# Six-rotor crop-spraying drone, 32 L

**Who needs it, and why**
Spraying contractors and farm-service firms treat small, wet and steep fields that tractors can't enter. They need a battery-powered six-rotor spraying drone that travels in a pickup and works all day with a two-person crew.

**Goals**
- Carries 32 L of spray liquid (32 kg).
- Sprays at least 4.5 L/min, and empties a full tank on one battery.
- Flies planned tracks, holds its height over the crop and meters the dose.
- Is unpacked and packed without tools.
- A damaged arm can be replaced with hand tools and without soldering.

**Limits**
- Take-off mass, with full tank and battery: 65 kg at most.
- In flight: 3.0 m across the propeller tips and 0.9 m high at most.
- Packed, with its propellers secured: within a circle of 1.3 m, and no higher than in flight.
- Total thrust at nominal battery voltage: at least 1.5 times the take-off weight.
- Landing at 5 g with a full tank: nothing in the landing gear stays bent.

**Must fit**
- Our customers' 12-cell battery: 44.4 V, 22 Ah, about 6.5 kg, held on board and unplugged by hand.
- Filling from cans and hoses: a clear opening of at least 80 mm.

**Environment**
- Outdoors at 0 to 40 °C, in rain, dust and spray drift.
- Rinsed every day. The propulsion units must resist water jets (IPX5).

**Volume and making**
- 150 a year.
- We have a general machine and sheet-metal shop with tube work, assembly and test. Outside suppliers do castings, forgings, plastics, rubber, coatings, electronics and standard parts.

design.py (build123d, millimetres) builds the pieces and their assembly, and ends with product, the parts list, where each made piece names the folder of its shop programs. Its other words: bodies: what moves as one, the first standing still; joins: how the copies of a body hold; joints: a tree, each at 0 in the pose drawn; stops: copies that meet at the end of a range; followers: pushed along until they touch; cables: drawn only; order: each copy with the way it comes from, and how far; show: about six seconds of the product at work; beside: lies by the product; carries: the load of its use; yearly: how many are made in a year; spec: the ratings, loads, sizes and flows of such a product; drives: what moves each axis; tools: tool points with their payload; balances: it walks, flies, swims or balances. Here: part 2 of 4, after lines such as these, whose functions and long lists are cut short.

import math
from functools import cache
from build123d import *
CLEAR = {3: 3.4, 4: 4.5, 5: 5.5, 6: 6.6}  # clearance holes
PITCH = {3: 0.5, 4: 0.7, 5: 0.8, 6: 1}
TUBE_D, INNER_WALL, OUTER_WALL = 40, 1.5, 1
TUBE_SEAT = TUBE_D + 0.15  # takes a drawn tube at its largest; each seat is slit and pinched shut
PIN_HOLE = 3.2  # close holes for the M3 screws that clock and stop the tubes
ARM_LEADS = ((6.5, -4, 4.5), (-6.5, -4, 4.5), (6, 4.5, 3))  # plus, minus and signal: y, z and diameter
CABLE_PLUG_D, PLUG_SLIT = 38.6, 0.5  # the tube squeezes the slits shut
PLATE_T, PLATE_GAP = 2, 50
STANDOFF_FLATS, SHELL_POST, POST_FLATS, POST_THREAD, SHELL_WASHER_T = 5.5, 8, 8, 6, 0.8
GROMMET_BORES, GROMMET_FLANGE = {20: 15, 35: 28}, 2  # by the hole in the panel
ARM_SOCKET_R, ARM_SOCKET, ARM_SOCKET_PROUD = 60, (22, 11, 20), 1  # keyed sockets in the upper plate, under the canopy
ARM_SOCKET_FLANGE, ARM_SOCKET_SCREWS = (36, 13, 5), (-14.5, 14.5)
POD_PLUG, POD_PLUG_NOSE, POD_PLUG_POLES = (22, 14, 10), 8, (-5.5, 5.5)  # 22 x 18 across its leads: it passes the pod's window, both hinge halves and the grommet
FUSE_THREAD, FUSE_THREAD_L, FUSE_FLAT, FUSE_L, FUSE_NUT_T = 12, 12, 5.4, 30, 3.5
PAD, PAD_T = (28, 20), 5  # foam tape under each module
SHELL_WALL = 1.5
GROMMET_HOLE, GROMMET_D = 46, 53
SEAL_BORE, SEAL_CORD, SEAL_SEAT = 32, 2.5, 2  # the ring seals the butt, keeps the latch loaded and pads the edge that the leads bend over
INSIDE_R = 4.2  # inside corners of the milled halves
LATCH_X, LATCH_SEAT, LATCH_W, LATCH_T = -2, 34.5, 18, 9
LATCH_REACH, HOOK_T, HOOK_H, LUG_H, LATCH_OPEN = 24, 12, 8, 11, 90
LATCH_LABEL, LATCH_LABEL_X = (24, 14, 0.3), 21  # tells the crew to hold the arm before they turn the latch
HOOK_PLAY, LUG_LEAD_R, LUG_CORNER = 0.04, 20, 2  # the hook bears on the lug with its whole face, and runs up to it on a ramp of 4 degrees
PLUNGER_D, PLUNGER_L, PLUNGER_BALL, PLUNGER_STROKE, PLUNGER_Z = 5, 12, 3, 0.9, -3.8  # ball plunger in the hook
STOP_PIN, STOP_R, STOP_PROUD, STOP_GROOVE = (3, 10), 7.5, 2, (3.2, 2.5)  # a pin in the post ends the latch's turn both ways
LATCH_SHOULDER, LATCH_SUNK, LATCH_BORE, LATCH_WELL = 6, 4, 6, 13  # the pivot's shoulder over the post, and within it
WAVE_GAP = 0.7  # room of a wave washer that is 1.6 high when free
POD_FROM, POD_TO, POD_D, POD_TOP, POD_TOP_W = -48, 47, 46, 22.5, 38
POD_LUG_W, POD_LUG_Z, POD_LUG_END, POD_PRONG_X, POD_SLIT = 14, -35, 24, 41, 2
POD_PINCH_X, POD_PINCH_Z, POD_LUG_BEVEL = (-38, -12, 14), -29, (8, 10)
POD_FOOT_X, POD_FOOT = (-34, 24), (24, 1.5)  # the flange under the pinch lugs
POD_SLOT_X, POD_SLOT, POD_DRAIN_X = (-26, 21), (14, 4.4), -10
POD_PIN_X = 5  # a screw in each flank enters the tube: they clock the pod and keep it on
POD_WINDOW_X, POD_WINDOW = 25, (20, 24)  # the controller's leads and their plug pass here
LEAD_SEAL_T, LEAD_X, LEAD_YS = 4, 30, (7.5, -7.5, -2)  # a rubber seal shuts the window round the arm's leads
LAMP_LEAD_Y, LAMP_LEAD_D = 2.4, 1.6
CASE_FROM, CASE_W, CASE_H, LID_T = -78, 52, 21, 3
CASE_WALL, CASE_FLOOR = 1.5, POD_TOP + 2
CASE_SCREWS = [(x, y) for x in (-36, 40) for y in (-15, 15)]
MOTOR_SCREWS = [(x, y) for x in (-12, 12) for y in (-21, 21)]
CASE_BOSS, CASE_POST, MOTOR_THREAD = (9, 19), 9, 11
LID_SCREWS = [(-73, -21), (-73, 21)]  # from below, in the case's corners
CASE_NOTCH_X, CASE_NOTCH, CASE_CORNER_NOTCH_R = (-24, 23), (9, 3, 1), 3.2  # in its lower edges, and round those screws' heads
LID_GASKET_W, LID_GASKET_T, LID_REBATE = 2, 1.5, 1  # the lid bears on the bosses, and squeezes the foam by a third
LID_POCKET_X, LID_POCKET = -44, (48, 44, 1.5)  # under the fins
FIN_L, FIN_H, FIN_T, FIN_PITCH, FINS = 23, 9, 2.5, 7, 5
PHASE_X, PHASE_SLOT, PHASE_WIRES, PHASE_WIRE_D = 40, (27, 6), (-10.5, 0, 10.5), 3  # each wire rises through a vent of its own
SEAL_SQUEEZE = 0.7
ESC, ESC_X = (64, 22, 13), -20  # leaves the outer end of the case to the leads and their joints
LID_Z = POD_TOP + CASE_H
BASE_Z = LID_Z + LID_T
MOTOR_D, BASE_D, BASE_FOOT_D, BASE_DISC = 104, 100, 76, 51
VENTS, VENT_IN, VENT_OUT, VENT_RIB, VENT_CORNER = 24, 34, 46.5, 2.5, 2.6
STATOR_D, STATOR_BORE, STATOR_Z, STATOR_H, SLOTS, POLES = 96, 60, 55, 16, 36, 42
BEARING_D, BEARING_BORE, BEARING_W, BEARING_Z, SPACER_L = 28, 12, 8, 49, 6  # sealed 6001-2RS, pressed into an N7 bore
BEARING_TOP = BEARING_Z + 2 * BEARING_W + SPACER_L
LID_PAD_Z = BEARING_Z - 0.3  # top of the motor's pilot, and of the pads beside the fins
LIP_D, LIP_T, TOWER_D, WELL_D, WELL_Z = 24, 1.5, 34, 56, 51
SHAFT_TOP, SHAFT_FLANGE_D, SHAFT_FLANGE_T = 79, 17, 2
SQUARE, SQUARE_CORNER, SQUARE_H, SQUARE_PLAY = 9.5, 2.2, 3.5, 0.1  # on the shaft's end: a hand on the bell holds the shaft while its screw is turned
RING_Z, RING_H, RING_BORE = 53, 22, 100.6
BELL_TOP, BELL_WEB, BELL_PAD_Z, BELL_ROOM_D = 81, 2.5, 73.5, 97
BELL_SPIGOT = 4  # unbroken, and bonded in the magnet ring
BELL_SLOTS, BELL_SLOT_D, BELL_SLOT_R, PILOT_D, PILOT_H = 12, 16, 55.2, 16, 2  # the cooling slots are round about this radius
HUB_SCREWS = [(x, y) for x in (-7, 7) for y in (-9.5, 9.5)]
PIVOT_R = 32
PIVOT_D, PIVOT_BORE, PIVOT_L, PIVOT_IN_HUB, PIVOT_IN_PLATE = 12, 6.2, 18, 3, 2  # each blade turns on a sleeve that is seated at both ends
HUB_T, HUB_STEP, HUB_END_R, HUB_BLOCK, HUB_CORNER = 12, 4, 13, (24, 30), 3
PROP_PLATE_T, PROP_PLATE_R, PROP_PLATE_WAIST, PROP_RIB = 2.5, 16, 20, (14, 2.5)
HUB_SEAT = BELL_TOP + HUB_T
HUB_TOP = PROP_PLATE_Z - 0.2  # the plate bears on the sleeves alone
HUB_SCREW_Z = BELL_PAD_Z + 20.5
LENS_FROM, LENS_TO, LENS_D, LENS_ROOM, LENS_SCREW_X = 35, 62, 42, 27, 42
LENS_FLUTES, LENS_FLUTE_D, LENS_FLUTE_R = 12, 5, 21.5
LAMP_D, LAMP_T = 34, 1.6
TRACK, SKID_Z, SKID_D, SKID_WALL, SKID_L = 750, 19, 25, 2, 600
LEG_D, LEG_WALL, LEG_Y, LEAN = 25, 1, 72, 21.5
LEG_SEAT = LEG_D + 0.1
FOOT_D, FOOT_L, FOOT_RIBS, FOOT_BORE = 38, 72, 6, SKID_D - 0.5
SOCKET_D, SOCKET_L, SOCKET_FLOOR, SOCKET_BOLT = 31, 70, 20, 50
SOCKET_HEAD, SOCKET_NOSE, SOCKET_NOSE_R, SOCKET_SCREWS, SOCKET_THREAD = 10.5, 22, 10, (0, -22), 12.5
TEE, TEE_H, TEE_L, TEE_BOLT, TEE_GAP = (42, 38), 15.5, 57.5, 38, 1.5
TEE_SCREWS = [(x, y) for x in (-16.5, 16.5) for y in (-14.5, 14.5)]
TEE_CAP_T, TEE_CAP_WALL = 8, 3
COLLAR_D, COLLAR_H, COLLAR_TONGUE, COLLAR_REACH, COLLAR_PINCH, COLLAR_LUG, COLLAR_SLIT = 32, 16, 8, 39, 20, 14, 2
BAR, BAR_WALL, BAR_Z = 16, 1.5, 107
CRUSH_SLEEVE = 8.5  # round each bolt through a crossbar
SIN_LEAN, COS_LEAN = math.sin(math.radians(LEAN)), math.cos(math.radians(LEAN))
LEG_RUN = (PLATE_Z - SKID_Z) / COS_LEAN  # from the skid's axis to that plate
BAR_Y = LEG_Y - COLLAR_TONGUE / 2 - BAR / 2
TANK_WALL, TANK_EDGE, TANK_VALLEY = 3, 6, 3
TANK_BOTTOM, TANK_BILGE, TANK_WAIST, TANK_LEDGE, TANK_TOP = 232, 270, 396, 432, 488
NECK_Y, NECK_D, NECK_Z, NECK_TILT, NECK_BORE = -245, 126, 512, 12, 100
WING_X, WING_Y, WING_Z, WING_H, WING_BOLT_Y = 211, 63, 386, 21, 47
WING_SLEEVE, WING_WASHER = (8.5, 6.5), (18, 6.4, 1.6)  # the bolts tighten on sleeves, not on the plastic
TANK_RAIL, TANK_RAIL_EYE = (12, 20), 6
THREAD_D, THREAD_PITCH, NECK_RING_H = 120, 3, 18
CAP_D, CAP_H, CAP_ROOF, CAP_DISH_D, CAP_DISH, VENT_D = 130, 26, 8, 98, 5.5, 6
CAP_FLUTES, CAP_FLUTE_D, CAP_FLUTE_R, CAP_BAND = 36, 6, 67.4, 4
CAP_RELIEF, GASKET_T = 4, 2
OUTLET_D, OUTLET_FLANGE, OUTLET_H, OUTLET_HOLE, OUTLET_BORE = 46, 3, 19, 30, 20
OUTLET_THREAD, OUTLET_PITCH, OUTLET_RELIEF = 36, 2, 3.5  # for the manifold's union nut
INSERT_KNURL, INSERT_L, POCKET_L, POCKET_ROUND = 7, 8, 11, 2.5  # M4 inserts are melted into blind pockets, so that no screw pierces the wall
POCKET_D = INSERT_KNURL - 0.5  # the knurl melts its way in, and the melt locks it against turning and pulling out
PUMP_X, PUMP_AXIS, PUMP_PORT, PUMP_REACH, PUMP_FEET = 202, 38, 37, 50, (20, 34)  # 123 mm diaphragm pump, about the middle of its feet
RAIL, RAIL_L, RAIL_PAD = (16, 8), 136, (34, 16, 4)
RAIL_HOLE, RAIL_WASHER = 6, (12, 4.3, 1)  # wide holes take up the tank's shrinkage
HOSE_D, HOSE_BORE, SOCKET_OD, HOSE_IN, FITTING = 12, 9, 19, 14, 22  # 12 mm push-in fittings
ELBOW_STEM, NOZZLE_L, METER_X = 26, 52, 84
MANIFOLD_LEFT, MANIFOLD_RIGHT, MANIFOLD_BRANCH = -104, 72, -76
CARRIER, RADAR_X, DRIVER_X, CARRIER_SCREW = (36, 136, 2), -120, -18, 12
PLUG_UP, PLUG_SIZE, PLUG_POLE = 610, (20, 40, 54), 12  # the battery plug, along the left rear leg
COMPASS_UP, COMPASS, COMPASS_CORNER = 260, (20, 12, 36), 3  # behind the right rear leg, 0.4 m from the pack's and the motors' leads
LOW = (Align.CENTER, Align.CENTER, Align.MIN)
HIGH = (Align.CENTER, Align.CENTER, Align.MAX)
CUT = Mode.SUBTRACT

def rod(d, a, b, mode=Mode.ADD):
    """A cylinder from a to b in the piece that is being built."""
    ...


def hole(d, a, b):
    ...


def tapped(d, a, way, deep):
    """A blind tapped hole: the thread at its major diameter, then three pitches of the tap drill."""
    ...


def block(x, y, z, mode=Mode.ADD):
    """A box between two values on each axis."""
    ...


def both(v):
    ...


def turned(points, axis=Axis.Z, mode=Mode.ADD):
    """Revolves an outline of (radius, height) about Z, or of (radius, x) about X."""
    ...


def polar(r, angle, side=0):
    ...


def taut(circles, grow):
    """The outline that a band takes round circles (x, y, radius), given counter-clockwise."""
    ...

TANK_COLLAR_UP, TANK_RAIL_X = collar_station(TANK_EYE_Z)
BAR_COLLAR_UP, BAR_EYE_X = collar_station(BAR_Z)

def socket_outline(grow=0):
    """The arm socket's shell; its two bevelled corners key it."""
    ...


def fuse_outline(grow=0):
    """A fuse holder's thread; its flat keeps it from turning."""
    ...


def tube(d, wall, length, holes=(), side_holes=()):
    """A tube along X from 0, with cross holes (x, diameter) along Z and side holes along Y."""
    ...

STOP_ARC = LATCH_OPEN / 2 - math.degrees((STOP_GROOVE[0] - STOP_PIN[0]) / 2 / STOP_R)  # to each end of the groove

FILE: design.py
@cache
def make_latch():
    """About its pivot, standing on the post."""
    with BuildPart() as latch:
        with BuildSketch(Plane.XY.offset(-HOOK_H)):
            with Locations(((LATCH_REACH + HOOK_T - LATCH_W / 2 - 1) / 2, 0)):
                RectangleRounded(LATCH_REACH + HOOK_T + LATCH_W / 2 + 1, LATCH_W, 3)
        extrude(amount=HOOK_H + LATCH_T)
        hole(2 * (LATCH_REACH + HOOK_PLAY), (0, 0, 0), (0, 0, -HOOK_H))
        hole(LATCH_BORE, (0, 0, 0), (0, 0, LATCH_T))
        hole(LATCH_WELL, (0, 0, LATCH_SHOULDER - WAVE_GAP), (0, 0, LATCH_T))
        hole(PLUNGER_D, (LATCH_REACH - 1, 0, PLUNGER_Z), (LATCH_REACH + HOOK_T, 0, PLUNGER_Z))
        with BuildSketch():
            SlotArc(CenterArc((0, 0), STOP_R, -STOP_ARC, 2 * STOP_ARC, mode=Mode.PRIVATE), STOP_GROOVE[0])
        extrude(amount=STOP_GROOVE[1], dir=(0, 0, 1), mode=CUT)
    return latch.part


@cache
def make_latch_label():
    with BuildPart() as label:
        with BuildSketch():
            RectangleRounded(*LATCH_LABEL[:2], 2)
        extrude(amount=LATCH_LABEL[2])
    return label.part


# ---------------------------------------------------------------- power pod


def pod_section():
    with BuildSketch() as section:
        Circle(POD_D / 2)
        Rectangle(POD_TOP_W, POD_TOP, align=(Align.CENTER, Align.MIN))
        Rectangle(POD_LUG_W, -POD_LUG_Z, align=(Align.CENTER, Align.MAX))
        with Locations((0, POD_LUG_Z)):
            Rectangle(*POD_FOOT, align=(Align.CENTER, Align.MIN))
        with Locations((0, POD_TOP)):
            Rectangle(POD_D, 2, align=(Align.CENTER, Align.MIN), mode=CUT)
        Circle(TUBE_SEAT / 2, mode=CUT)
    return section.sketch


POD_LUG_CORNER = [(POD_FROM, POD_LUG_Z), (POD_FROM + POD_LUG_BEVEL[0], POD_LUG_Z), (POD_FROM, POD_LUG_Z + POD_LUG_BEVEL[1])]  # is cut off


@cache
def make_pod_clamp():
    section = Plane.YZ.offset(POD_FROM) * pod_section()
    with BuildPart() as clamp:
        extrude(section, POD_TO - POD_FROM, dir=(1, 0, 0))
        block((POD_FROM, POD_TO), both(POD_SLIT / 2), (0, POD_LUG_Z), CUT)
        turned([(0, POD_FROM), (TUBE_SEAT / 2 + 0.5, POD_FROM), (TUBE_SEAT / 2, POD_FROM + 0.5), (0, POD_FROM + 0.5)], Axis.X, CUT)
        for ends in zip((POD_FROM, POD_TO), POD_FOOT_X):
            for s in (1, -1):
                block(ends, (s * POD_LUG_W / 2, s * POD_FOOT[0] / 2), (POD_LUG_Z, POD_LUG_Z + POD_FOOT[1]), CUT)
        with BuildSketch(Plane.XZ):
            with Locations((POD_LUG_END, -POD_D / 2 - 0.5)):  # leaves two prongs at the tip
                RectangleRounded(POD_PRONG_X - POD_LUG_END, 30, INSIDE_R, align=(Align.MIN, Align.MAX))
            Polygon(*POD_LUG_CORNER, align=None)
            with Locations([(x, 0) for x in POD_SLOT_X]):
                SlotOverall(*POD_SLOT, rotation=90)
            with Locations((POD_DRAIN_X, 0), (POD_PIN_X, 0)):
                Circle(1.5)
            with Locations((LENS_SCREW_X, 0)):
                Circle(CLEAR[3] / 2)
        extrude(amount=POD_D, both=True, mode=CUT)
        with BuildSketch():
            with Locations((POD_WINDOW_X, 0)):
                RectangleRounded(*POD_WINDOW, INSIDE_R)
            with Locations(CASE_SCREWS):
                Circle(1.5)
        extrude(amount=POD_TOP, mode=CUT)
        for x in POD_PINCH_X:
            hole(CLEAR[4], (x, -POD_LUG_W, POD_PINCH_Z), (x, 0, POD_PINCH_Z))
            hole(4, (x, 0, POD_PINCH_Z), (x, POD_LUG_W, POD_PINCH_Z))
    return clamp.part


def case_outline(inset=0):
    with BuildSketch() as outline:
        with Locations(((CASE_FROM + POD_TO) / 2, 0)):
            RectangleRounded(POD_TO - CASE_FROM - 2 * inset, CASE_W - 2 * inset, INSIDE_R)
    return outline.sketch


@cache
def make_controller_case():
    outside, inside = case_outline(), case_outline(CASE_WALL)
    with BuildSketch(Plane.XY.offset(CASE_FLOOR)) as room:
        add(inside)
        with Locations([(x, math.copysign(CASE_W / 2, y)) for x, y in MOTOR_SCREWS]):  # a boss for each of the motor's screws
            RectangleRounded(*CASE_BOSS, 4, mode=CUT)
        with Locations([(CASE_FROM, y) for y in both(CASE_W / 2)]):  # a corner post for each of the lid's
            RectangleRounded(2 * CASE_POST, 2 * CASE_POST, 4, mode=CUT)
        fillet([v for v in room.vertices() if v.X < POD_TO / 2 and abs(v.Y) > CASE_W / 2 - CASE_WALL - 0.01 or v.X < CASE_FROM + CASE_WALL + 0.01], 3.2)
    with BuildPart() as case:
        extrude(Pos(0, 0, POD_TOP) * outside, CASE_H)
        extrude(room.sketch, CASE_H, mode=CUT)
        with BuildSketch(Plane.XY.offset(POD_TOP)):
            with Locations((POD_WINDOW_X, 0)):
                RectangleRounded(*POD_WINDOW, INSIDE_R)
            with Locations(CASE_SCREWS):
                Circle(CLEAR[3] / 2)
        extrude(amount=CASE_FLOOR - POD_TOP, mode=CUT)
        for x, y in MOTOR_SCREWS:
            tapped(4, (x, y, LID_Z), (0, 0, -1), MOTOR_THREAD)
        for x, y in LID_SCREWS:
            hole(CLEAR[3], (x, y, POD_TOP), (x, y, LID_Z))
        with BuildSketch(Plane.XY.offset(POD_TOP)):
            r = CASE_CORNER_NOTCH_R
            with Locations([(x - r, y + math.copysign(r, y)) for x, y in LID_SCREWS]):
                RectangleRounded(4 * r, 4 * r, r)
            with Locations([(x, y) for x in CASE_NOTCH_X for y in both(CASE_W / 2)]):
                RectangleRounded(CASE_NOTCH[0], 2 * CASE_NOTCH[1], 2.2)
        extrude(amount=CASE_NOTCH[2], mode=CUT)
    return case.part


SEALED_LEADS = [*zip(LEAD_YS, (d for _, _, d in ARM_LEADS)), (LAMP_LEAD_Y, LAMP_LEAD_D)]


@cache
def make_lead_seal():
    """Shuts the case's window, and its joint with the clamp. It opens along one slit to take the leads; the window squeezes that shut."""
    with BuildPart() as seal:
        with BuildSketch():
            with Locations((POD_WINDOW_X, 0)):
                RectangleRounded(*[size + 2 * SEAL_SQUEEZE for size in POD_WINDOW], INSIDE_R + SEAL_SQUEEZE)
            for y, d in SEALED_LEADS:
                with Locations((LEAD_X, y)):
                    Circle(d / 2, mode=CUT)
            with Locations((LEAD_X, min(LEAD_YS))):
                Rectangle(PLUG_SLIT, POD_WINDOW[1], align=(Align.CENTER, Align.MIN), mode=CUT)
        extrude(amount=LEAD_SEAL_T)
    return seal.part


def lid_rim():
    outside, inside = case_outline(), case_outline(LID_GASKET_W)
    with BuildSketch() as rim:
        add(outside)
        add(inside, mode=CUT)
    return rim.sketch


@cache
def make_lid_gasket():
    rim = lid_rim()
    with BuildPart() as gasket:
        extrude(rim, LID_GASKET_T, dir=(0, 0, 1))
    return gasket.part


@cache
def make_controller_lid():
    outline, rim = case_outline(), lid_rim()
    with BuildPart() as lid:
        extrude(Pos(0, 0, LID_Z) * outline, LID_PAD_Z - LID_Z)
        block((CASE_FROM + FIN_L, POD_TO), both(CASE_W), (BASE_Z, LID_PAD_Z), CUT)
        block((CASE_FROM, POD_TO), both((FINS - 1) / 2 * FIN_PITCH), (BASE_Z, LID_PAD_Z), CUT)  # leaves a pad for each screw
        extrude(Pos(0, 0, LID_Z) * rim, LID_REBATE, dir=(0, 0, 1), mode=CUT)
        with BuildSketch(Plane.XY.offset(BASE_Z)):
            with Locations([(CASE_FROM + FIN_L / 2, (k - (FINS - 1) / 2) * FIN_PITCH) for k in range(FINS)]):
                Rectangle(FIN_L, FIN_T)
        extrude(amount=FIN_H)
        with BuildSketch(Plane.XY.offset(BASE_Z)):  # pilots the motor and backs its lower bearing
            Circle(BEARING_D / 2 - 0.05)
            Circle(LIP_D / 2, mode=CUT)
        extrude(amount=LID_PAD_Z - BASE_Z)
        with BuildSketch(Plane.XY.offset(LID_Z)):
            with Locations(MOTOR_SCREWS):
                Circle(CLEAR[4] / 2)
            with Locations((PHASE_X, 0)):
                SlotOverall(*PHASE_SLOT, rotation=90)
        extrude(amount=LID_T, mode=CUT)
        with BuildSketch(Plane.XY.offset(LID_Z)):
            with Locations((LID_POCKET_X, 0)):
                RectangleRounded(*LID_POCKET[:2], 8.5)
        extrude(amount=LID_POCKET[2], mode=CUT)
        for x, y in LID_SCREWS:
            hole(3, (x, y, LID_Z), (x, y, LID_PAD_Z))
    return lid.part


BASE_OUTSIDE = [(BASE_FOOT_D / 2, BASE_Z), (BASE_D / 2, BASE_DISC - 1.5), (BASE_D / 2, BASE_DISC)]
BASE_CARRIER = [(STATOR_BORE / 2 + 1.5, BASE_DISC), (STATOR_BORE / 2 + 1.5, STATOR_Z), (STATOR_BORE / 2 - 0.02, STATOR_Z), (STATOR_BORE / 2 - 0.02, BEARING_TOP + LIP_T - 0.5), (STATOR_BORE / 2 - 0.52, BEARING_TOP + LIP_T)]
BASE_BORE = [(BEARING_D / 2 + 0.5, BASE_Z), (BEARING_D / 2, BASE_Z + 0.5), (BEARING_D / 2, BEARING_TOP), (LIP_D / 2, BEARING_TOP), (LIP_D / 2, BEARING_TOP + LIP_T)]


@cache
def make_motor_base():
    with BuildSketch(Plane.XY.offset(BASE_Z)) as vents:
        Circle(VENT_OUT)
        Circle(VENT_IN, mode=CUT)
        with PolarLocations(VENT_OUT / 2, VENTS, 180 / VENTS):
            Rectangle(VENT_OUT + 2, VENT_RIB, mode=CUT)
        fillet(vents.vertices(), VENT_CORNER)
    with BuildPart() as base:
        turned([*BASE_OUTSIDE, *BASE_CARRIER, *BASE_BORE[::-1]])
        with BuildSketch(Plane.XY.offset(WELL_Z)):
            Circle(WELL_D / 2)
            Circle(TOWER_D / 2, mode=CUT)
        extrude(amount=BEARING_TOP, mode=CUT)
        extrude(vents.sketch, BASE_DISC - BASE_Z, mode=CUT)
        for x, y in MOTOR_SCREWS:
            hole(CLEAR[4], (x, y, BASE_Z), (x, y, WELL_Z))
    return base.part


BELL_RIM_Z = RING_Z + RING_H + 0.5
BELL_SLOT_Z = BELL_RIM_Z - 0.5
BELL_FOOT_Z, BELL_BOSS_D = BELL_RIM_Z - BELL_SPIGOT, BEARING_BORE + 5
BELL_UNDER = [(BELL_BOSS_D / 2, BEARING_TOP), (BELL_BOSS_D / 2, BELL_FOOT_Z), (RING_BORE / 2 - 0.52, BELL_FOOT_Z), (RING_BORE / 2 - 0.02, BELL_FOOT_Z + 0.5), (RING_BORE / 2 - 0.02, BELL_RIM_Z), (MOTOR_D / 2, BELL_RIM_Z)]
BELL_UPPER = [(PILOT_D / 2 - 0.52, BELL_TOP + PILOT_H), (PILOT_D / 2 - 0.02, BELL_TOP + PILOT_H - 0.5), (PILOT_D / 2 - 0.02, BELL_TOP), (MOTOR_D / 2 - 1, BELL_TOP), (MOTOR_D / 2, BELL_TOP - 1)]
SQUARE_Z, BELL_ROOF_Z = SHAFT_TOP - SQUARE_H, SHAFT_TOP + 0.5  # the screw clamps the bell on the bearings, and the shaft's end stays free
BELL_BORE = [(BEARING_BORE / 2 + 0.5, BEARING_TOP), (BEARING_BORE / 2, BEARING_TOP + 0.5), (BEARING_BORE / 2, SQUARE_Z + 0.3), (CLEAR[5] / 2, SQUARE_Z + 0.3), (CLEAR[5] / 2, BELL_TOP + PILOT_H)]


@cache
def make_bell():
    with BuildPart() as bell:
        turned([*BELL_UNDER, *BELL_UPPER[::-1], *BELL_BORE[::-1]])
        with BuildSketch(Plane.XY.offset(BEARING_TOP)):
            Circle(BELL_ROOM_D / 2)
            Circle(BELL_BOSS_D / 2, mode=CUT)
        extrude(amount=BELL_PAD_Z - BEARING_TOP, mode=CUT)
        with BuildSketch(Plane.XY.offset(BEARING_TOP)):
            Circle(BELL_ROOM_D / 2)
            Circle(TOWER_D / 2, mode=CUT)
        extrude(amount=BELL_TOP - BELL_WEB - BEARING_TOP, mode=CUT)
        with BuildSketch(Plane.XY.offset(BELL_SLOT_Z)):  # cooling air leaves through the rim, above the magnet ring
            with PolarLocations(BELL_SLOT_R, BELL_SLOTS):
                Circle(BELL_SLOT_D / 2)
        extrude(amount=BELL_TOP - BELL_WEB - BELL_SLOT_Z, mode=CUT)
        with BuildSketch(Plane.XY.offset(SQUARE_Z)):
            RectangleRounded(SQUARE + SQUARE_PLAY, SQUARE + SQUARE_PLAY, SQUARE_CORNER)
        extrude(amount=BELL_ROOF_Z - SQUARE_Z, mode=CUT)
        for x, y in HUB_SCREWS:
            hole(4, (x, y, BELL_PAD_Z), (x, y, BELL_TOP))
    return bell.part


SHAFT_OUTSIDE = [(BEARING_BORE / 2 - 1, SHAFT_TOP), (BEARING_BORE / 2, SHAFT_TOP - 1), (BEARING_BORE / 2, BEARING_Z), (SHAFT_FLANGE_D / 2, BEARING_Z), (SHAFT_FLANGE_D / 2, BEARING_Z - SHAFT_FLANGE_T)]


@cache
def make_shaft():
    with BuildPart() as shaft:
        turned([(0, SHAFT_TOP), *SHAFT_OUTSIDE, (0, BEARING_Z - SHAFT_FLANGE_T)])
        with BuildSketch(Plane.XY.offset(SQUARE_Z)):
            Circle(BEARING_BORE)
            RectangleRounded(SQUARE, SQUARE, SQUARE_CORNER, mode=CUT)
        extrude(amount=SQUARE_H, mode=CUT)
        tapped(5, (0, 0, SHAFT_TOP), (0, 0, -1), 10)
    return shaft.part


def ring(outside, bore, height):
    with BuildPart() as piece:
        Cylinder(outside / 2, height, align=LOW)
        hole(bore, (0, 0, 0), (0, 0, height))
    return piece.part


INNER_SPACER, OUTER_SPACER = (16, BEARING_BORE + 0.2), (BEARING_D - 0.2, LIP_D)


@cache
def make_inner_spacer():
    return ring(*INNER_SPACER, SPACER_L)


@cache
def make_outer_spacer():
    return ring(*OUTER_SPACER, SPACER_L)


@cache
def make_propeller_hub():
    x, y = [size / 2 - HUB_CORNER for size in HUB_BLOCK]
    arms = taut([(s * u, s * v, r) for s in (1, -1) for u, v, r in ((x, -y, HUB_CORNER), (PIVOT_R, 0, HUB_END_R), (x, y, HUB_CORNER))], 0)
    with BuildPart() as hub:
        extrude(Pos(0, 0, HUB_SEAT) * arms, HUB_T - HUB_STEP, dir=(0, 0, -1))  # the pivot bolts' heads lie under the arms
        with BuildSketch(Plane.XY.offset(BELL_TOP)):  # the blades stop on this block
            RectangleRounded(*HUB_BLOCK, HUB_CORNER)
        extrude(amount=HUB_TOP - BELL_TOP)
        hole(PILOT_D, (0, 0, BELL_TOP), (0, 0, BELL_TOP + PILOT_H + 0.5))
        hole(10, (0, 0, BELL_TOP), (0, 0, HUB_TOP))
        for x, y in HUB_SCREWS:
            hole(CLEAR[4], (x, y, BELL_TOP), (x, y, HUB_TOP))
            hole(7.5, (x, y, HUB_SCREW_Z), (x, y, HUB_TOP))
        for x in both(PIVOT_R):
            hole(6, (x, 0, BELL_TOP), (x, 0, HUB_SEAT))
            hole(PIVOT_D, (x, 0, HUB_SEAT - PIVOT_IN_HUB), (x, 0, HUB_SEAT))
    return hub.part


@cache
def make_propeller_plate():
    with BuildPart() as plate:
        with BuildSketch() as bone:
            Rectangle(2 * PIVOT_R, PROP_PLATE_WAIST)
            with Locations([(x, 0) for x in both(PIVOT_R)]):
                Circle(PROP_PLATE_R)
            fillet([v for v in bone.vertices() if abs(abs(v.Y) - PROP_PLATE_WAIST / 2) < 0.01], 8)
        extrude(amount=PROP_PLATE_T)
        with BuildSketch(Plane.XY.offset(PROP_PLATE_T)):
            SlotCenterToCenter(2 * PIVOT_R, PROP_RIB[0])
        extrude(amount=PROP_RIB[1])
        for x in both(PIVOT_R):
            hole(CLEAR[6], (x, 0, 0), (x, 0, PROP_PLATE_T + PROP_RIB[1]))
            hole(PIVOT_D, (x, 0, 0), (x, 0, PIVOT_IN_PLATE))
    return plate.part


PIVOT_OUTSIDE = [(PIVOT_D / 2 - 0.32, PIVOT_L), (PIVOT_D / 2 - 0.02, PIVOT_L - 0.3), (PIVOT_D / 2 - 0.02, 0.3), (PIVOT_D / 2 - 0.32, 0)]


@cache
def make_pivot_sleeve():
    with BuildPart() as sleeve:
        turned([(PIVOT_BORE / 2, PIVOT_L), *PIVOT_OUTSIDE, (PIVOT_BORE / 2, 0)])
    return sleeve.part


LENS_RIM = [(POD_D / 2, POD_TO), (POD_D / 2, POD_TO + 3)]
LENS_DOME = [(LENS_D / 2 - 8, LENS_TO), (LENS_D / 2 - 3, LENS_TO - 1.5), (LENS_D / 2, LENS_TO - 5), (LENS_D / 2, POD_TO + 3)]
LENS_SPIGOT = [(TUBE_D / 2 - 0.6, LENS_FROM), (TUBE_D / 2 - 0.1, LENS_FROM + 0.5), (TUBE_D / 2 - 0.1, POD_TO)]
LENS_INSIDE = [(LAMP_D / 2 + 0.1, LENS_FROM), (LAMP_D / 2 + 0.1, LENS_FROM + LAMP_T), (LENS_ROOM / 2, LENS_FROM + LAMP_T), (LENS_ROOM / 2, LENS_TO - 4), (0, LENS_TO - 4)]

@cache
def make_lamp_lens():
    with BuildPart() as lens:
        turned([(0, LENS_TO), *LENS_DOME, *LENS_RIM[::-1], *LENS_SPIGOT[::-1], *LENS_INSIDE], Axis.X)
        for k in range(LENS_FLUTES):
            y, z = polar(LENS_FLUTE_R, 360 / LENS_FLUTES * k)
            hole(LENS_FLUTE_D, (POD_TO + 3, y, z), (LENS_TO, y, z))
        hole(3, (LENS_SCREW_X, -TUBE_D, 0), (LENS_SCREW_X, TUBE_D, 0))
    return lens.part


@cache
def make_lamp_board():
    with BuildPart() as board:
        Cylinder(LAMP_D / 2, LAMP_T, align=LOW)
    return board.part


# ---------------------------------------------------------------- landing gear

LEG_L = LEG_RUN - SOCKET_FLOOR - TEE_H - 1
COLLARS_UP = (TANK_COLLAR_UP, BAR_COLLAR_UP)
LEG_HOLES = [(up - TEE_H - 1, size) for ups, size in (((TEE_BOLT, LEG_RUN - SOCKET_BOLT), CLEAR[4]), (COLLARS_UP, PIN_HOLE)) for up in ups]
SKID_TUBE_L = SKID_L - 10
BAR_L = 2 * (BAR_EYE_X + 12)
BAR_HOLES = sorted([x + s for x in both(PUMP_X) for s in both(PUMP_FEET[1])] + [x + s for x in (RADAR_X, DRIVER_X) for s in both(CARRIER_SCREW)])


@cache
def make_leg():
    return tube(LEG_D, LEG_WALL, LEG_L, LEG_HOLES)


@cache
def make_skid():
    return tube(SKID_D, SKID_WALL, SKID_TUBE_L)


def leg_seat(mouth, floor, bolt):
    way = math.copysign(1, floor - mouth)
    turned([(0, mouth), (LEG_SEAT / 2 + 0.5, mouth), (LEG_SEAT / 2, mouth + way * 0.5), (LEG_SEAT / 2, floor), (0, floor)], mode=CUT)
    hole(CLEAR[4], (0, -SOCKET_D, bolt), (0, SOCKET_D, bolt))


@cache
def make_leg_socket():
    """Along its leg, about the point where the leg's axis meets the lower plate."""
    up = Vector(SIN_LEAN, 0, COS_LEAN)
    with BuildPart() as socket:
        with BuildSketch(Plane.XY.offset(-SOCKET_HEAD)):
            with Locations((-SOCKET_NOSE / 2, 0)):
                SlotCenterToCenter(SOCKET_NOSE, 2 * SOCKET_NOSE_R)
        extrude(amount=30)
        rod(SOCKET_D, (0, 0, -SOCKET_L), (0, 0, 30 - SOCKET_HEAD))
        fillet([e for e in socket.edges().filter_by(Axis.Z) if abs(abs(e.center().Y) - SOCKET_NOSE_R) < 0.01 and e.center().X > -SOCKET_D / 2], INSIDE_R)
        split(bisect_by=Plane((0, 0, 0), z_dir=up), keep=Keep.BOTTOM)
        leg_seat(-SOCKET_L, -SOCKET_FLOOR, -SOCKET_BOLT)
        for x in SOCKET_SCREWS:
            tapped(5, (x * COS_LEAN, 0, -x * SIN_LEAN), -up, SOCKET_THREAD)
    return socket.part


@cache
def make_skid_tee():
    with BuildPart() as tee:
        with BuildSketch(Plane.XY.offset(TEE_GAP / 2)):
            RectangleRounded(*TEE, 4)
        extrude(amount=TEE_H - TEE_GAP / 2)
        rod(SOCKET_D, (0, 0, TEE_H), (0, 0, TEE_L))
        hole(SKID_D, (0, -TEE[1], 0), (0, TEE[1], 0))
        leg_seat(TEE_L, TEE_H + 1, TEE_BOLT)
        for x, y in TEE_SCREWS:
            hole(CLEAR[3], (x, y, 0), (x, y, TEE_H))
    return tee.part


def tee_cap_section():
    with BuildSketch() as section:
        Circle(SKID_D / 2 + TEE_CAP_WALL)
        Rectangle(TEE[0], TEE_CAP_T, align=(Align.CENTER, Align.MAX))
        Circle(SKID_D / 2, mode=CUT)
        with Locations((0, -TEE_GAP / 2)):
            Rectangle(TEE[0], SKID_D, align=(Align.CENTER, Align.MIN), mode=CUT)
    return section.sketch


@cache
def make_tee_cap():
    section = Plane.XZ * tee_cap_section()
    with BuildPart() as cap:
        extrude(section, TEE[1] / 2, both=True)
        for x, y in TEE_SCREWS:
            hole(3, (x, y, 0), (x, y, -SKID_D))
    return cap.part


@cache
def make_leg_clamp():
    with BuildPart() as clamp:
        with BuildSketch(Plane.XY.offset(-COLLAR_H / 2)) as outline:
            Circle(COLLAR_D / 2)
            Rectangle(COLLAR_REACH + 6.5, COLLAR_TONGUE, align=(Align.MAX, Align.CENTER))
            Rectangle(COLLAR_PINCH + 4.5, COLLAR_LUG, align=(Align.MIN, Align.CENTER))
            fillet([v for v in outline.vertices() if abs(Vector(v).length - COLLAR_D / 2) < 0.01 and abs(v.Y) > 1 and v.X < 0], INSIDE_R + 1)
            fillet([v for v in outline.vertices() if abs(Vector(v).length - COLLAR_D / 2) < 0.01 and abs(v.Y) > 1 and v.X > 0], 2.2)
        extrude(amount=COLLAR_H)
        r, top = LEG_SEAT / 2, COLLAR_H / 2
        turned([(0, top), (r + 0.5, top), (r, top - 0.5), (r, 0.5 - top), (r + 0.5, -top), (0, -top)], mode=CUT)
        hole(3, (0, 0, 0), (0, -COLLAR_D, 0))  # a screw enters the leg here, and sets the clamp's height and angle
        block((0, COLLAR_D), both(COLLAR_SLIT / 2), both(COLLAR_H), CUT)
        hole(CLEAR[5], (-COLLAR_REACH, -COLLAR_D, 0), (-COLLAR_REACH, COLLAR_D, 0))
        hole(CLEAR[4], (COLLAR_PINCH, -COLLAR_D, 0), (COLLAR_PINCH, 0, 0))
        hole(4, (COLLAR_PINCH, 0, 0), (COLLAR_PINCH, COLLAR_D, 0))
    return clamp.part


@cache
def make_crossbar():
    with BuildPart() as bar:
        block(both(BAR_L / 2), both(BAR / 2), both(BAR / 2))
        fillet(bar.edges().filter_by(Axis.X), BAR_WALL)
        block(both(BAR_L / 2), both(BAR / 2 - BAR_WALL), both(BAR / 2 - BAR_WALL), CUT)
        for x in both(BAR_EYE_X):
            hole(CLEAR[5], (x, 0, 0), (x, BAR, 0))
            hole(CRUSH_SLEEVE + 0.2, (x, -BAR, 0), (x, 0, 0))
        for x in BAR_HOLES:
            hole(CLEAR[4], (x, 0, -BAR), (x, 0, 0))
            hole(CRUSH_SLEEVE + 0.2, (x, 0, 0), (x, 0, BAR))
    return bar.part


@cache
def make_crush_sleeve():
    """Stands on one wall of the crossbar and ends flush with the other."""
    return ring(CRUSH_SLEEVE, CLEAR[5], BAR - BAR_WALL)


@cache
def make_foot():
    """Along X from its inner end."""
    r, step = FOOT_D / 2, FOOT_L / (FOOT_RIBS + 1)
    outline = [(FOOT_BORE / 2, 0), (r - 4, 0), (r, 4)]
    for k in range(1, FOOT_RIBS + 1):
        outline += [(r, k * step - 2), (r - 1.5, k * step), (r, k * step + 2)]
    with BuildPart() as foot:
        turned([*outline, (r, FOOT_L - 4), (r - 4, FOOT_L), (FOOT_BORE / 2, FOOT_L)], Axis.X)
    return foot.part


# ---------------------------------------------------------------- tank fittings

TANK_RAIL_L = 2 * LEG_Y - COLLAR_TONGUE


@cache
def make_tank_rail():
    with BuildPart() as rail:
        block(both(TANK_RAIL[0] / 2), both(TANK_RAIL_L / 2), (0, TANK_RAIL[1]))
        for s in (1, -1):
            tapped(5, (0, s * TANK_RAIL_L / 2, TANK_RAIL_EYE), (0, -s, 0), 10)
            hole(6, (0, s * WING_BOLT_Y, 0), (0, s * WING_BOLT_Y, TANK_RAIL[1]))
    return rail.part


@cache
def make_wing_sleeve():
    return ring(*WING_SLEEVE, WING_H)


NECK_RING_OUTSIDE = [(THREAD_D / 2 - 2, NECK_RING_H), (THREAD_D / 2, NECK_RING_H - 2), (THREAD_D / 2, 0)]
NECK_RING_SPIGOT = [(NECK_BORE / 2 - 0.1, 0), (NECK_BORE / 2 - 0.1, -TANK_WALL + 0.5), (NECK_BORE / 2 - 0.6, -TANK_WALL)]
NECK_RING_BORE = [(THREAD_D / 2 - 7, NECK_RING_H), (THREAD_D / 2 - 7, 4), (NECK_BORE / 2 - 3, 4), (NECK_BORE / 2 - 3, -TANK_WALL)]


@cache
def make_neck_ring():
    with BuildPart() as neck:
        turned([*NECK_RING_OUTSIDE, *NECK_RING_SPIGOT, *NECK_RING_BORE[::-1]])
    return neck.part


CAP_Z = NECK_RING_H + GASKET_T - 0.3 - (CAP_H - CAP_ROOF)  # the gasket is squeezed by 0.3
CAP_RINGS = [(CAP_D / 2 - 9 + 3.5 * k + dr, CAP_H - 1.5 * (k + dr)) for k in range(2) for dr in (0, 1)]  # two steps round the shoulder
CAP_OUTSIDE = [*CAP_RINGS, (CAP_D / 2 - 2, CAP_H - 3), (CAP_D / 2, CAP_H - 6), (CAP_D / 2, 0)]
CAP_DISHED = [(CAP_DISH_D / 2 + 3, CAP_H), (CAP_DISH_D / 2 - 2, CAP_H - CAP_DISH), (VENT_D / 2, CAP_H - CAP_DISH)]


@cache
def make_cap():
    with BuildPart() as cap:
        turned([*CAP_OUTSIDE, (THREAD_D / 2, 0), (THREAD_D / 2, CAP_H - CAP_ROOF), (VENT_D / 2, CAP_H - CAP_ROOF), *CAP_DISHED[::-1]])
        for k in range(CAP_FLUTES):
            x, y = polar(CAP_FLUTE_R, 360 / CAP_FLUTES * k)
            hole(CAP_FLUTE_D, (x, y, CAP_BAND), (x, y, CAP_H))
    return cap.part


@cache
def make_cap_gasket():
    """Lies in the thread's relief, so that it stays in the cap."""
    return ring(THREAD_D + 0.6, THREAD_D - 16, GASKET_T)


OUTLET_SPIGOT = [(OUTLET_HOLE / 2 - 0.6, TANK_WALL), (OUTLET_HOLE / 2 - 0.1, TANK_WALL - 0.5), (OUTLET_HOLE / 2 - 0.1, 0), (OUTLET_D / 2, 0)]
OUTLET_NIPPLE = [(OUTLET_THREAD / 2 - 1.3, -OUTLET_H), (OUTLET_THREAD / 2, 1.3 - OUTLET_H), (OUTLET_THREAD / 2, -OUTLET_FLANGE), (OUTLET_D / 2, -OUTLET_FLANGE)]
OUTLET_ROOT_D = OUTLET_THREAD - 1.5 * OUTLET_PITCH


@cache
def make_outlet_boss():
    with BuildPart() as boss:
        turned([(OUTLET_BORE / 2, TANK_WALL), *OUTLET_SPIGOT, *OUTLET_NIPPLE[::-1], (OUTLET_BORE / 2, -OUTLET_H)])
        with BuildSketch(Plane.XY.offset(-OUTLET_FLANGE)):  # the thread's relief
            Circle(OUTLET_THREAD / 2)
            Circle(OUTLET_ROOT_D / 2, mode=CUT)
        extrude(amount=-OUTLET_RELIEF, mode=CUT)
    return boss.part


# ---------------------------------------------------------------- spray gear


@cache
def make_pump_rail():
    with BuildPart() as rail:
        block(both(RAIL[0] / 2), both(RAIL_L / 2), (0, RAIL[1]))
        for s in (1, -1):
            hole(RAIL_HOLE, (0, s * BAR_Y, 0), (0, s * BAR_Y, RAIL[1]))
            hole(4, (0, s * PUMP_FEET[0], 0), (0, s * PUMP_FEET[0], RAIL[1]))
    return rail.part


@cache
def make_rail_pad():
    with BuildPart() as pad:
        with BuildSketch():
            RectangleRounded(*RAIL_PAD[:2], 4)
            Circle(CLEAR[4] / 2, mode=CUT)
        extrude(amount=RAIL_PAD[2])
    return pad.part


CARRIER_MOUNT = [(0, y) for y in both(14)]


@cache
def make_carrier_plate():
    with BuildPart() as plate:
        with BuildSketch():
            RectangleRounded(*CARRIER[:2], 4)
            with GridLocations(2 * CARRIER_SCREW, 2 * BAR_Y, 2, 2):
                Circle(CLEAR[4] / 2, mode=CUT)
            with Locations(CARRIER_MOUNT):
                Circle(CLEAR[3] / 2, mode=CUT)
        extrude(amount=CARRIER[2])
    return plate.part


# ---------------------------------------------------------------- bought: fasteners and bearings


def hex_socket(flats, top, deep):
    extrude(Face(Wire.make_polygon([(*polar(flats / math.sqrt(3), a), top) for a in range(0, 360, 60)])), deep, dir=(0, 0, -1), mode=CUT)


@cache
def make_cap_screw(d, length):
    head, flats = {3: (5.5, 2.5), 4: (7, 3), 5: (8.5, 4), 6: (10, 5)}[d]
    with BuildPart() as screw:
        turned([(0, -length), (d / 2, -length), (d / 2, 0), (head / 2, 0), (head / 2, d), (0, d)])
        hex_socket(flats, d, d / 2)
    return screw.part


@cache
def make_button_screw(d, length):
    head, high, flats = {3: (5.7, 1.65, 2), 4: (7.6, 2.2, 2.5), 5: (9.5, 2.75, 3), 6: (10.5, 3.3, 4)}[d]
    with BuildPart() as screw:
        turned([(0, -length), (d / 2, -length), (d / 2, 0), (head / 2, 0), (head / 2, 0.25 * high), (0.28 * head, high), (0, high)])
        hex_socket(flats, high, high / 2)
    return screw.part


@cache
def make_shoulder_screw(d, length):
    """ISO 7379; the shoulder stands on z = 0."""
    thread, below, head, high, flats = {6: (5, 9.5, 10, 4.5, 3), 8: (6, 11, 13, 5.5, 4)}[d]
    with BuildPart() as screw:
        turned([(0, -below), (thread / 2, -below), (thread / 2, 0), (d / 2 - 0.02, 0), (d / 2 - 0.02, length), (head / 2, length), (head / 2, length + high), (0, length + high)])
        hex_socket(flats, length + high, high / 2)
    return screw.part


@cache
def make_plunger_body():
    """Its nose lies on z = 0, and the ball stands out toward +z."""
    r = PLUNGER_BALL / 2
    with BuildPart() as body:
        Cylinder(PLUNGER_D / 2, PLUNGER_L, align=HIGH)
        chamfer(body.edges().filter_by(GeomType.CIRCLE), 0.08 * PLUNGER_D)
        hole(2 * r - 0.04, (0, 0, 0), (0, 0, -0.18))  # rolled in, keeps the ball
        hole(2 * r + 0.1, (0, 0, -0.18), (0, 0, -0.6 * PLUNGER_L))
        block(both(PLUNGER_D), both(0.4), (-PLUNGER_L, 0.9 - PLUNGER_L), CUT)
    return body.part


@cache
def make_plunger_ball():
    with BuildPart() as ball:
        with Locations((0, 0, PLUNGER_STROKE - PLUNGER_BALL / 2)):
            Sphere(PLUNGER_BALL / 2)
    return ball.part


@cache
def make_stop_pin():
    d, length = STOP_PIN
    with BuildPart() as pin:
        Cylinder(d / 2, length, align=HIGH)
        chamfer(pin.edges().filter_by(GeomType.CIRCLE), 0.3)
        hole(d - 1.2, (0, 0, 0), (0, 0, -length))
        block((0, d), both(0.18), (0, -length), CUT)
    return pin.part


@cache
def make_hinge_seal():
    with BuildPart() as seal:
        Torus((SEAL_BORE + SEAL_CORD) / 2, SEAL_CORD / 2)
    return seal.part


@cache
def make_lock_nut(d):
    flats, hexagon, high = {3: (5.5, 2.4, 4), 4: (7, 3.2, 5), 5: (8, 4.7, 6.2), 6: (10, 5.2, 7)}[d]
    with BuildPart() as nut:
        with BuildSketch():
            RegularPolygon(flats / 2, 6, major_radius=False)
        extrude(amount=hexagon)
        Cylinder(0.46 * flats, high, align=LOW)
        hole(d, (0, 0, 0), (0, 0, high))
    return nut.part


@cache
def make_ring(outside, bore, height):
    """Washers, bushes and bearing rings."""
    return ring(outside, bore, height)


@cache
def make_hub_standoff():
    with BuildPart() as post:
        with BuildSketch():
            RegularPolygon(STANDOFF_FLATS / 2, 6, major_radius=False)
        extrude(amount=PLATE_GAP)
        hole(3, (0, 0, 0), (0, 0, 10))
        hole(3, (0, 0, PLATE_GAP), (0, 0, PLATE_GAP - 10))
    return post.part


@cache
def make_shell_post():
    run_out = 1.5 * PITCH[3]
    with BuildPart() as post:
        Cylinder(0.59 * POST_FLATS, SHELL_POST, align=LOW)
        chamfer(post.edges().filter_by(GeomType.CIRCLE), 0.08 * POST_FLATS)
        with BuildSketch():
            RegularPolygon(POST_FLATS / 2, 6, major_radius=False, rotation=30)
        extrude(amount=SHELL_POST, mode=Mode.INTERSECT)
        hole(3, (0, 0, SHELL_POST), (0, 0, SHELL_POST - POST_THREAD))
        Cylinder(1.5 - 0.65 * PITCH[3], run_out, align=HIGH)
        rod(3, (0, 0, -run_out), (0, 0, -POST_THREAD))
        chamfer(post.edges().group_by(Axis.Z)[0], 0.6 * PITCH[3])
    return post.part


@cache
def make_tank_insert():
    with BuildPart() as insert:
        Cylinder(POCKET_D / 2, INSERT_L, align=HIGH)  # its core; the knurl stands 0.25 a side beyond it, melted into the tank's wall
        chamfer(insert.edges().group_by(Axis.Z)[0], 0.5)
        hole(4, (0, 0, 0), (0, 0, -INSERT_L))
    return insert.part


@cache
def make_arm_grommet():
    flange, groove, bore, h = GROMMET_D / 2, GROMMET_HOLE / 2, TUBE_D / 2, SHELL_WALL
    with BuildPart() as grommet:
        turned([(bore, -h - 2), (flange, -h - 2), (flange, -h), (groove, -h), (groove, h), (flange, h), (flange, h + 1), (flange - 1.5, h + 2), (bore, h + 2)])
    return grommet.part


@cache
def make_grommet(panel_hole, panel):
    bore, flange = GROMMET_BORES[panel_hole], GROMMET_FLANGE
    outside = 2 * panel_hole - bore
    with BuildPart() as grommet:
        with Locations((0, 0, flange / 2), (0, 0, -panel - flange / 2)):
            Cylinder(outside / 2, flange)
        fillet(grommet.edges(), 0.4 * flange)
        Cylinder(panel_hole / 2, panel, align=HIGH)
        hole(bore, (0, 0, flange), (0, 0, -panel - flange))
        fillet(grommet.edges().filter_by(GeomType.CIRCLE).filter_by(lambda e: abs(e.radius - bore / 2) < 0.01), 0.2 * flange)
    return grommet.part


# ---------------------------------------------------------------- bought: motor and electronics


@cache
def make_stator():
    with BuildPart() as stator:
        with BuildSketch(Plane.XY.offset(STATOR_Z)):
            Circle(STATOR_D / 2)
            with PolarLocations(STATOR_D / 2, SLOTS):
                Rectangle(4, 2, mode=CUT)
            Circle(STATOR_BORE / 2, mode=CUT)
        extrude(amount=STATOR_H)
        with BuildSketch(Plane.XY.offset(STATOR_Z - 3)):  # a coil on each tooth
            with PolarLocations(STATOR_D / 2 - 8.5, SLOTS, 180 / SLOTS):
                Rectangle(11, 5)
        extrude(amount=STATOR_H + 6)
    return stator.part


@cache
def make_magnet_ring():
    with BuildPart() as rotor:
        with BuildSketch(Plane.XY.offset(RING_Z)):
            Circle(MOTOR_D / 2)
            Circle(RING_BORE / 2, mode=CUT)
        extrude(amount=RING_H + 0.5)
        with BuildSketch(Plane.XY.offset(STATOR_Z)):
            with PolarLocations(RING_BORE / 2 - 0.8, POLES):
                Rectangle(2, 6)
        extrude(amount=STATOR_H)
    return rotor.part


@cache
def make_phase_wire_seal():
    with BuildPart() as seal:
        with BuildSketch():
            SlotOverall(*[size + SEAL_SQUEEZE for size in PHASE_SLOT], rotation=90)
            with Locations([(0, y) for y in PHASE_WIRES]):
                Circle(PHASE_WIRE_D / 2, mode=CUT)
        extrude(amount=LID_T)
    return seal.part


@cache
def make_speed_controller():
    with BuildPart() as unit:
        with BuildSketch():
            RectangleRounded(*ESC[:2], 3)
        extrude(amount=ESC[2])
        for y in both(5.5):  # link capacitors
            rod(10, (-ESC[0] / 2 - 22, y, 6), (1 - ESC[0] / 2, y, 6))
    return unit.part


ARM_SOCKET_FACE = PLATE_T + ARM_SOCKET_PROUD
ARM_SOCKET_FLOOR = ARM_SOCKET_FACE - POD_PLUG_NOSE - 0.5
ARM_SOCKET_THREADS = [((0, 0, ARM_SOCKET_FLOOR), (0, 0, ARM_SOCKET_FLOOR - 8)), *[((x, 0, 0), (x, 0, -ARM_SOCKET_FLANGE[2])) for x in ARM_SOCKET_SCREWS]]  # brass inserts


@cache
def make_arm_socket():
    """Its flange bears on the upper plate from below, at z = 0. Its leads leave toward -z."""
    shell, recess = socket_outline(), socket_outline(-1)
    with BuildPart() as socket:
        with BuildSketch():
            RectangleRounded(*ARM_SOCKET_FLANGE[:2], 3)
        extrude(amount=-ARM_SOCKET_FLANGE[2])
        extrude(Pos(0, 0, ARM_SOCKET_FACE) * shell, -ARM_SOCKET[2])
        extrude(Pos(0, 0, ARM_SOCKET_FACE) * recess, ARM_SOCKET_FLOOR - ARM_SOCKET_FACE, mode=CUT)
        for a, b in ARM_SOCKET_THREADS:
            hole(3, a, b)
    return socket.part


@cache
def make_pod_plug():
    """An angled plug on the end of the controller's leads, which leave toward +y. A screw through its middle locks it in the socket."""
    nose = socket_outline(-1.1)
    with BuildPart() as plug:
        with BuildSketch():
            RectangleRounded(*POD_PLUG[:2], 2)
        extrude(amount=POD_PLUG[2])
        chamfer(plug.edges().group_by(Axis.Z)[-1], 1)
        extrude(nose, -POD_PLUG_NOSE)
        hole(CLEAR[3], (0, 0, -POD_PLUG_NOSE), (0, 0, POD_PLUG[2]))
        for x, z in [(x, z) for x in both(POD_PLUG[0] / 2) for z in (3, 5, 7)]:  # finger grips
            hole(1.2, (x, -POD_PLUG[1], z), (x, POD_PLUG[1], z))
    return plug.part


@cache
def make_fuse_holder():
    """Its flange bears on z = 0. The knurled cap above it screws off, and brings the fuse with it."""
    barrel = fuse_outline()
    with BuildPart() as holder:
        turned([(0, -FUSE_L), (3, -FUSE_L), (3, 4 - FUSE_L), (5, 4 - FUSE_L), (5, 0), (7.5, 0), (7.5, 2.5), (5, 2.5), (5, 3), (6.5, 3), (6.5, 9), (5.5, 10), (0, 10)])
        extrude(barrel, -FUSE_THREAD_L)
        for x, y in [polar(6.8, angle) for angle in range(0, 360, 30)]:
            hole(1.6, (x, y, 3), (x, y, 10))
    return holder.part


@cache
def make_fuse_nut():
    with BuildPart() as nut:
        with BuildSketch():
            RegularPolygon(FUSE_THREAD / 2 + 1.5, 6, major_radius=False)
            Circle(FUSE_THREAD / 2, mode=CUT)
        extrude(amount=FUSE_NUT_T)
    return nut.part


@cache
def make_compass():
    """On its leg, whose axis is Z; its saddle faces -y."""
    with BuildPart() as compass:
        with BuildSketch():
            with Locations((0, LEG_D / 2 + COMPASS[1])):
                RectangleRounded(COMPASS[0], COMPASS[1] + COMPASS_CORNER, COMPASS_CORNER, align=(Align.CENTER, Align.MAX))
            Circle(LEG_D / 2, mode=CUT)
        extrude(amount=COMPASS[2] / 2, both=True)
    return compass.part


@cache
def make_module(length, width, height, sockets):
    """A cased module with a row of sockets along each long side."""
    with BuildPart() as unit:
        with BuildSketch():
            RectangleRounded(length, width, 4)
        extrude(amount=height)
        chamfer(unit.edges().group_by(Axis.Z)[-1], 1.5)
        for k in range(sockets):
            x = (k + 0.5) * (length - 12) / sockets - (length - 12) / 2
            for s in (1, -1):
                block((x - 3.5, x + 3.5), (s * width / 2, s * (width / 2 - 2)), (3, height - 4), CUT)
    return unit.part


@cache
def make_radio():
    case = make_module(68, 48, 15, 3)
    with BuildPart() as radio:
        add(case)
        block(both(15), both(15), (15, 22))
        turned([(5, 17), (14, 17), (14, 22), (5, 22)], mode=CUT)
        with Locations((0, 0, 19)):
            with PolarLocations(9.5, 7):
                Box(10, 1, 4)
    return radio.part


@cache
def make_satellite_receiver():
    with BuildPart() as puck:
        Cylinder(26, 14, align=LOW)
        fillet(puck.edges().group_by(Axis.Z)[-1], 6)
    return puck.part


@cache
def make_tape_pad():
    with BuildPart() as pad:
        Box(*PAD, PAD_T, align=LOW)
    return pad.part


PLUG_CORNER, PLUG_POLES = 5, both(PLUG_SIZE[1] / 4)


@cache
def make_battery_plug():
    with BuildPart() as plug:
        with BuildSketch():
            RectangleRounded(*PLUG_SIZE[:2], PLUG_CORNER)
        extrude(amount=PLUG_SIZE[2])
        for y in PLUG_POLES:
            hole(PLUG_POLE, (0, y, 0), (0, y, 18))
    return plug.part


@cache
def make_tie(*bundle):
    """A cable tie round a leg and what lies along it."""
    outside, inside = [taut(((0, 0, LEG_D / 2), *bundle), grow) for grow in (1.2, 0)]
    with BuildPart() as tie:
        extrude(outside, 4.8, dir=(0, 0, 1))
        extrude(inside, 4.8, dir=(0, 0, 1), mode=CUT)
    return tie.part


def make_plug_tie():
    near, far, y = LEG_D / 2 + PLUG_CORNER, LEG_D / 2 + PLUG_SIZE[0] - PLUG_CORNER, PLUG_SIZE[1] / 2 - PLUG_CORNER
    return make_tie(*[(*corner, PLUG_CORNER) for corner in ((near, -y), (far, -y), (far, y), (near, y))])


def make_compass_tie():
    x, y = COMPASS[0] / 2 - COMPASS_CORNER, LEG_D / 2 + COMPASS[1] - COMPASS_CORNER
    return make_tie((x, y, COMPASS_CORNER), (-x, y, COMPASS_CORNER))


@cache
def make_radar():
    with BuildPart() as radar:
        Cylinder(21, 34, align=HIGH)
        fillet(radar.edges().group_by(Axis.Z)[0], 6)
        for x, y in CARRIER_MOUNT:
            hole(3, (x, y, 0), (x, y, -8))
    return radar.part


@cache
def make_pump_driver():
    with BuildPart() as driver:
        with BuildSketch():
            RectangleRounded(CARRIER[0] - 2, 84, 4)
        extrude(amount=16)
        chamfer(driver.edges().group_by(Axis.Z)[-1], 2)
        for x, y in CARRIER_MOUNT:
            hole(3, (x, y, 0), (x, y, 8))
    return driver.part


@cache
def make_driver_capacitor():
    with BuildPart() as can:
        rod(16, (0, 0, 0), (-34, 0, 0))
        chamfer(can.edges().group_by(Axis.X)[0], 1.5)
    return can.part


# ---------------------------------------------------------------- bought: liquid circuit and strap


def push_in(centre, way, reach=FITTING):
    """A socket for 12 mm tube; its bore is cut by push_in_bore."""
    rod(SOCKET_OD, centre, Vector(centre) + Vector(way) * (reach - 4))
    rod(SOCKET_OD - 3, centre, Vector(centre) + Vector(way) * (reach - 2))
    rod(SOCKET_OD - 1, Vector(centre) + Vector(way) * (reach - 2), Vector(centre) + Vector(way) * reach)


def push_in_bore(centre, way, reach=FITTING):
    mouth = Vector(centre) + Vector(way) * reach
    hole(HOSE_D, mouth - Vector(way) * HOSE_IN, mouth)
    hole(HOSE_BORE, centre, mouth)


@cache
def make_fitting(sockets, stem=None):
    """Push-in elbow or tee: sockets along the given ways, and a plug-in stem."""
    with BuildPart() as fitting:
        Box(SOCKET_OD + 0.6, SOCKET_OD + 0.6, SOCKET_OD + 0.6)
        chamfer(fitting.edges(), 3)
        for way in sockets:
            push_in((0, 0, 0), way)
        if stem:
            rod(HOSE_D + 4, (0, 0, 0), Vector(stem) * (ELBOW_STEM - 6))
            rod(HOSE_D, (0, 0, 0), Vector(stem) * (ELBOW_STEM + HOSE_IN))
        Box(HOSE_BORE + 1, HOSE_BORE + 1, HOSE_BORE + 1, mode=CUT)
        if stem:
            hole(HOSE_BORE, (0, 0, 0), Vector(stem) * (ELBOW_STEM + HOSE_IN))
        for way in sockets:
            push_in_bore((0, 0, 0), way)
    return fitting.part


METER_REACH = 28


@cache
def make_flow_meter():
    stem = PUMP_REACH - HOSE_IN - METER_X
    with BuildPart() as meter:
        Cylinder(17, 26)
        chamfer(meter.edges().filter_by(GeomType.CIRCLE), 2)
        rod(HOSE_D, (0, 0, 0), (stem, 0, 0))
        for s in (1, -1):
            push_in((0, 0, 0), (0, s, 0), METER_REACH)
        Cylinder(10, 12, mode=CUT)
        hole(HOSE_BORE, (0, 0, 0), (stem, 0, 0))
        for s in (1, -1):
            push_in_bore((0, 0, 0), (0, s, 0), METER_REACH)
    return meter.part


PUMP_ROTOR_D, PUMP_END = 30, -60


@cache
def make_pump_body():
    """Shaft along Y, motor toward -y, feet on z = 0."""
    z = PUMP_AXIS
    with BuildPart() as pump:
        rod(50, (0, PUMP_END, z), (0, 2, z))
        fillet(pump.edges().group_by(Axis.Y)[0], 4)
        for y0, y1, size, corner in ((0, 22, 56, 16), (22, 50, 58, 9), (50, 63, 34, 6)):  # crank case, valve head, pressure switch
            with BuildSketch(Plane.XZ.offset(-y1)):
                with Locations((0, z)):
                    RectangleRounded(size, size, corner)
            extrude(amount=y1 - y0)
        for x, dz in [(x, dz) for x in both(23) for dz in (-21, 0, 21)]:
            rod(6, (x, 49, z + dz), (x, 52.5, z + dz))
        for x in both(28):  # two screws hold the motor by its ears
            rod(11, (x, -5, z), (x, 8, z))
            rod(7, (x, -8, z), (x, -5, z))
            hole(3.4, (x, -8, z), (x, -6, z))
        with BuildSketch():
            RectangleRounded(2 * PUMP_FEET[1] + 14, 2 * PUMP_FEET[0] + 14, 7)
            with GridLocations(2 * PUMP_FEET[1], 2 * PUMP_FEET[0], 2, 2):
                Circle(CLEAR[4] / 2, mode=CUT)
        extrude(amount=5)
        block(both(16), both(24), (5, z - 18))
        for s in (1, -1):
            push_in((0, PUMP_PORT, z), (s, 0, 0), PUMP_REACH)
        for s in (1, -1):
            push_in_bore((0, PUMP_PORT, z), (s, 0, 0), PUMP_REACH)
        hole(PUMP_ROTOR_D + 1, (0, PUMP_END + 7.5, z), (0, 18.5, z))
        hole(4, (0, PUMP_END, z - 12), (0, PUMP_END + 8, z - 12))  # lead entry
    return pump.part


@cache
def make_pump_rotor():
    with BuildPart() as rotor:
        rod(PUMP_ROTOR_D, (0, PUMP_END + 8, PUMP_AXIS), (0, -8, PUMP_AXIS))
        rod(8, (0, -8, PUMP_AXIS), (0, 6, PUMP_AXIS))
        rod(22, (0, 6, PUMP_AXIS + 2), (0, 18, PUMP_AXIS + 2))  # the eccentric that works the diaphragm
    return rotor.part


RAIL_Z = BAR_Z + BAR / 2 + RAIL_PAD[2]
LINE_Z = RAIL_Z + RAIL[1] + PUMP_AXIS  # side pumps and manifold
MANIFOLD_TOP = TANK_BOTTOM - OUTLET_H - 1.6 - LINE_Z  # under the squeezed washer
UNION_FLANGE, UNION_NECK, UNION_D, UNION_LIP, UNION_THREAD = (33, 3), 26, 44, 3, 11
UNION_TOP = TANK_BOTTOM - OUTLET_H - LINE_Z + UNION_THREAD
SENSOR_Z, SENSOR_REACH = 24, 24


@cache
def make_manifold():
    ports = [((MANIFOLD_LEFT + FITTING, 0, 0), (-1, 0, 0)), ((MANIFOLD_RIGHT - FITTING, 0, 0), (1, 0, 0)), ((MANIFOLD_BRANCH, 0, 0), (0, -1, 0))]
    with BuildPart() as manifold:
        neck, flange, under = UNION_NECK / 2, UNION_FLANGE[0] / 2, MANIFOLD_TOP - UNION_FLANGE[1]
        turned([(0, 0), (neck, 0), (neck, under), (flange, under), (flange, MANIFOLD_TOP), (0, MANIFOLD_TOP)])
        rod(12, (0, 0, SENSOR_Z), (0, -SENSOR_REACH, SENSOR_Z))  # tells the pump driver that the tank is empty
        rod(SOCKET_OD + 2, ports[0][0], ports[1][0])
        for port in ports:
            push_in(*port)
        hole(OUTLET_BORE, (0, 0, 0), (0, 0, MANIFOLD_TOP))
        hole(HOSE_BORE + 2, ports[0][0], ports[1][0])
        for port in ports:
            push_in_bore(*port)
    return manifold.part
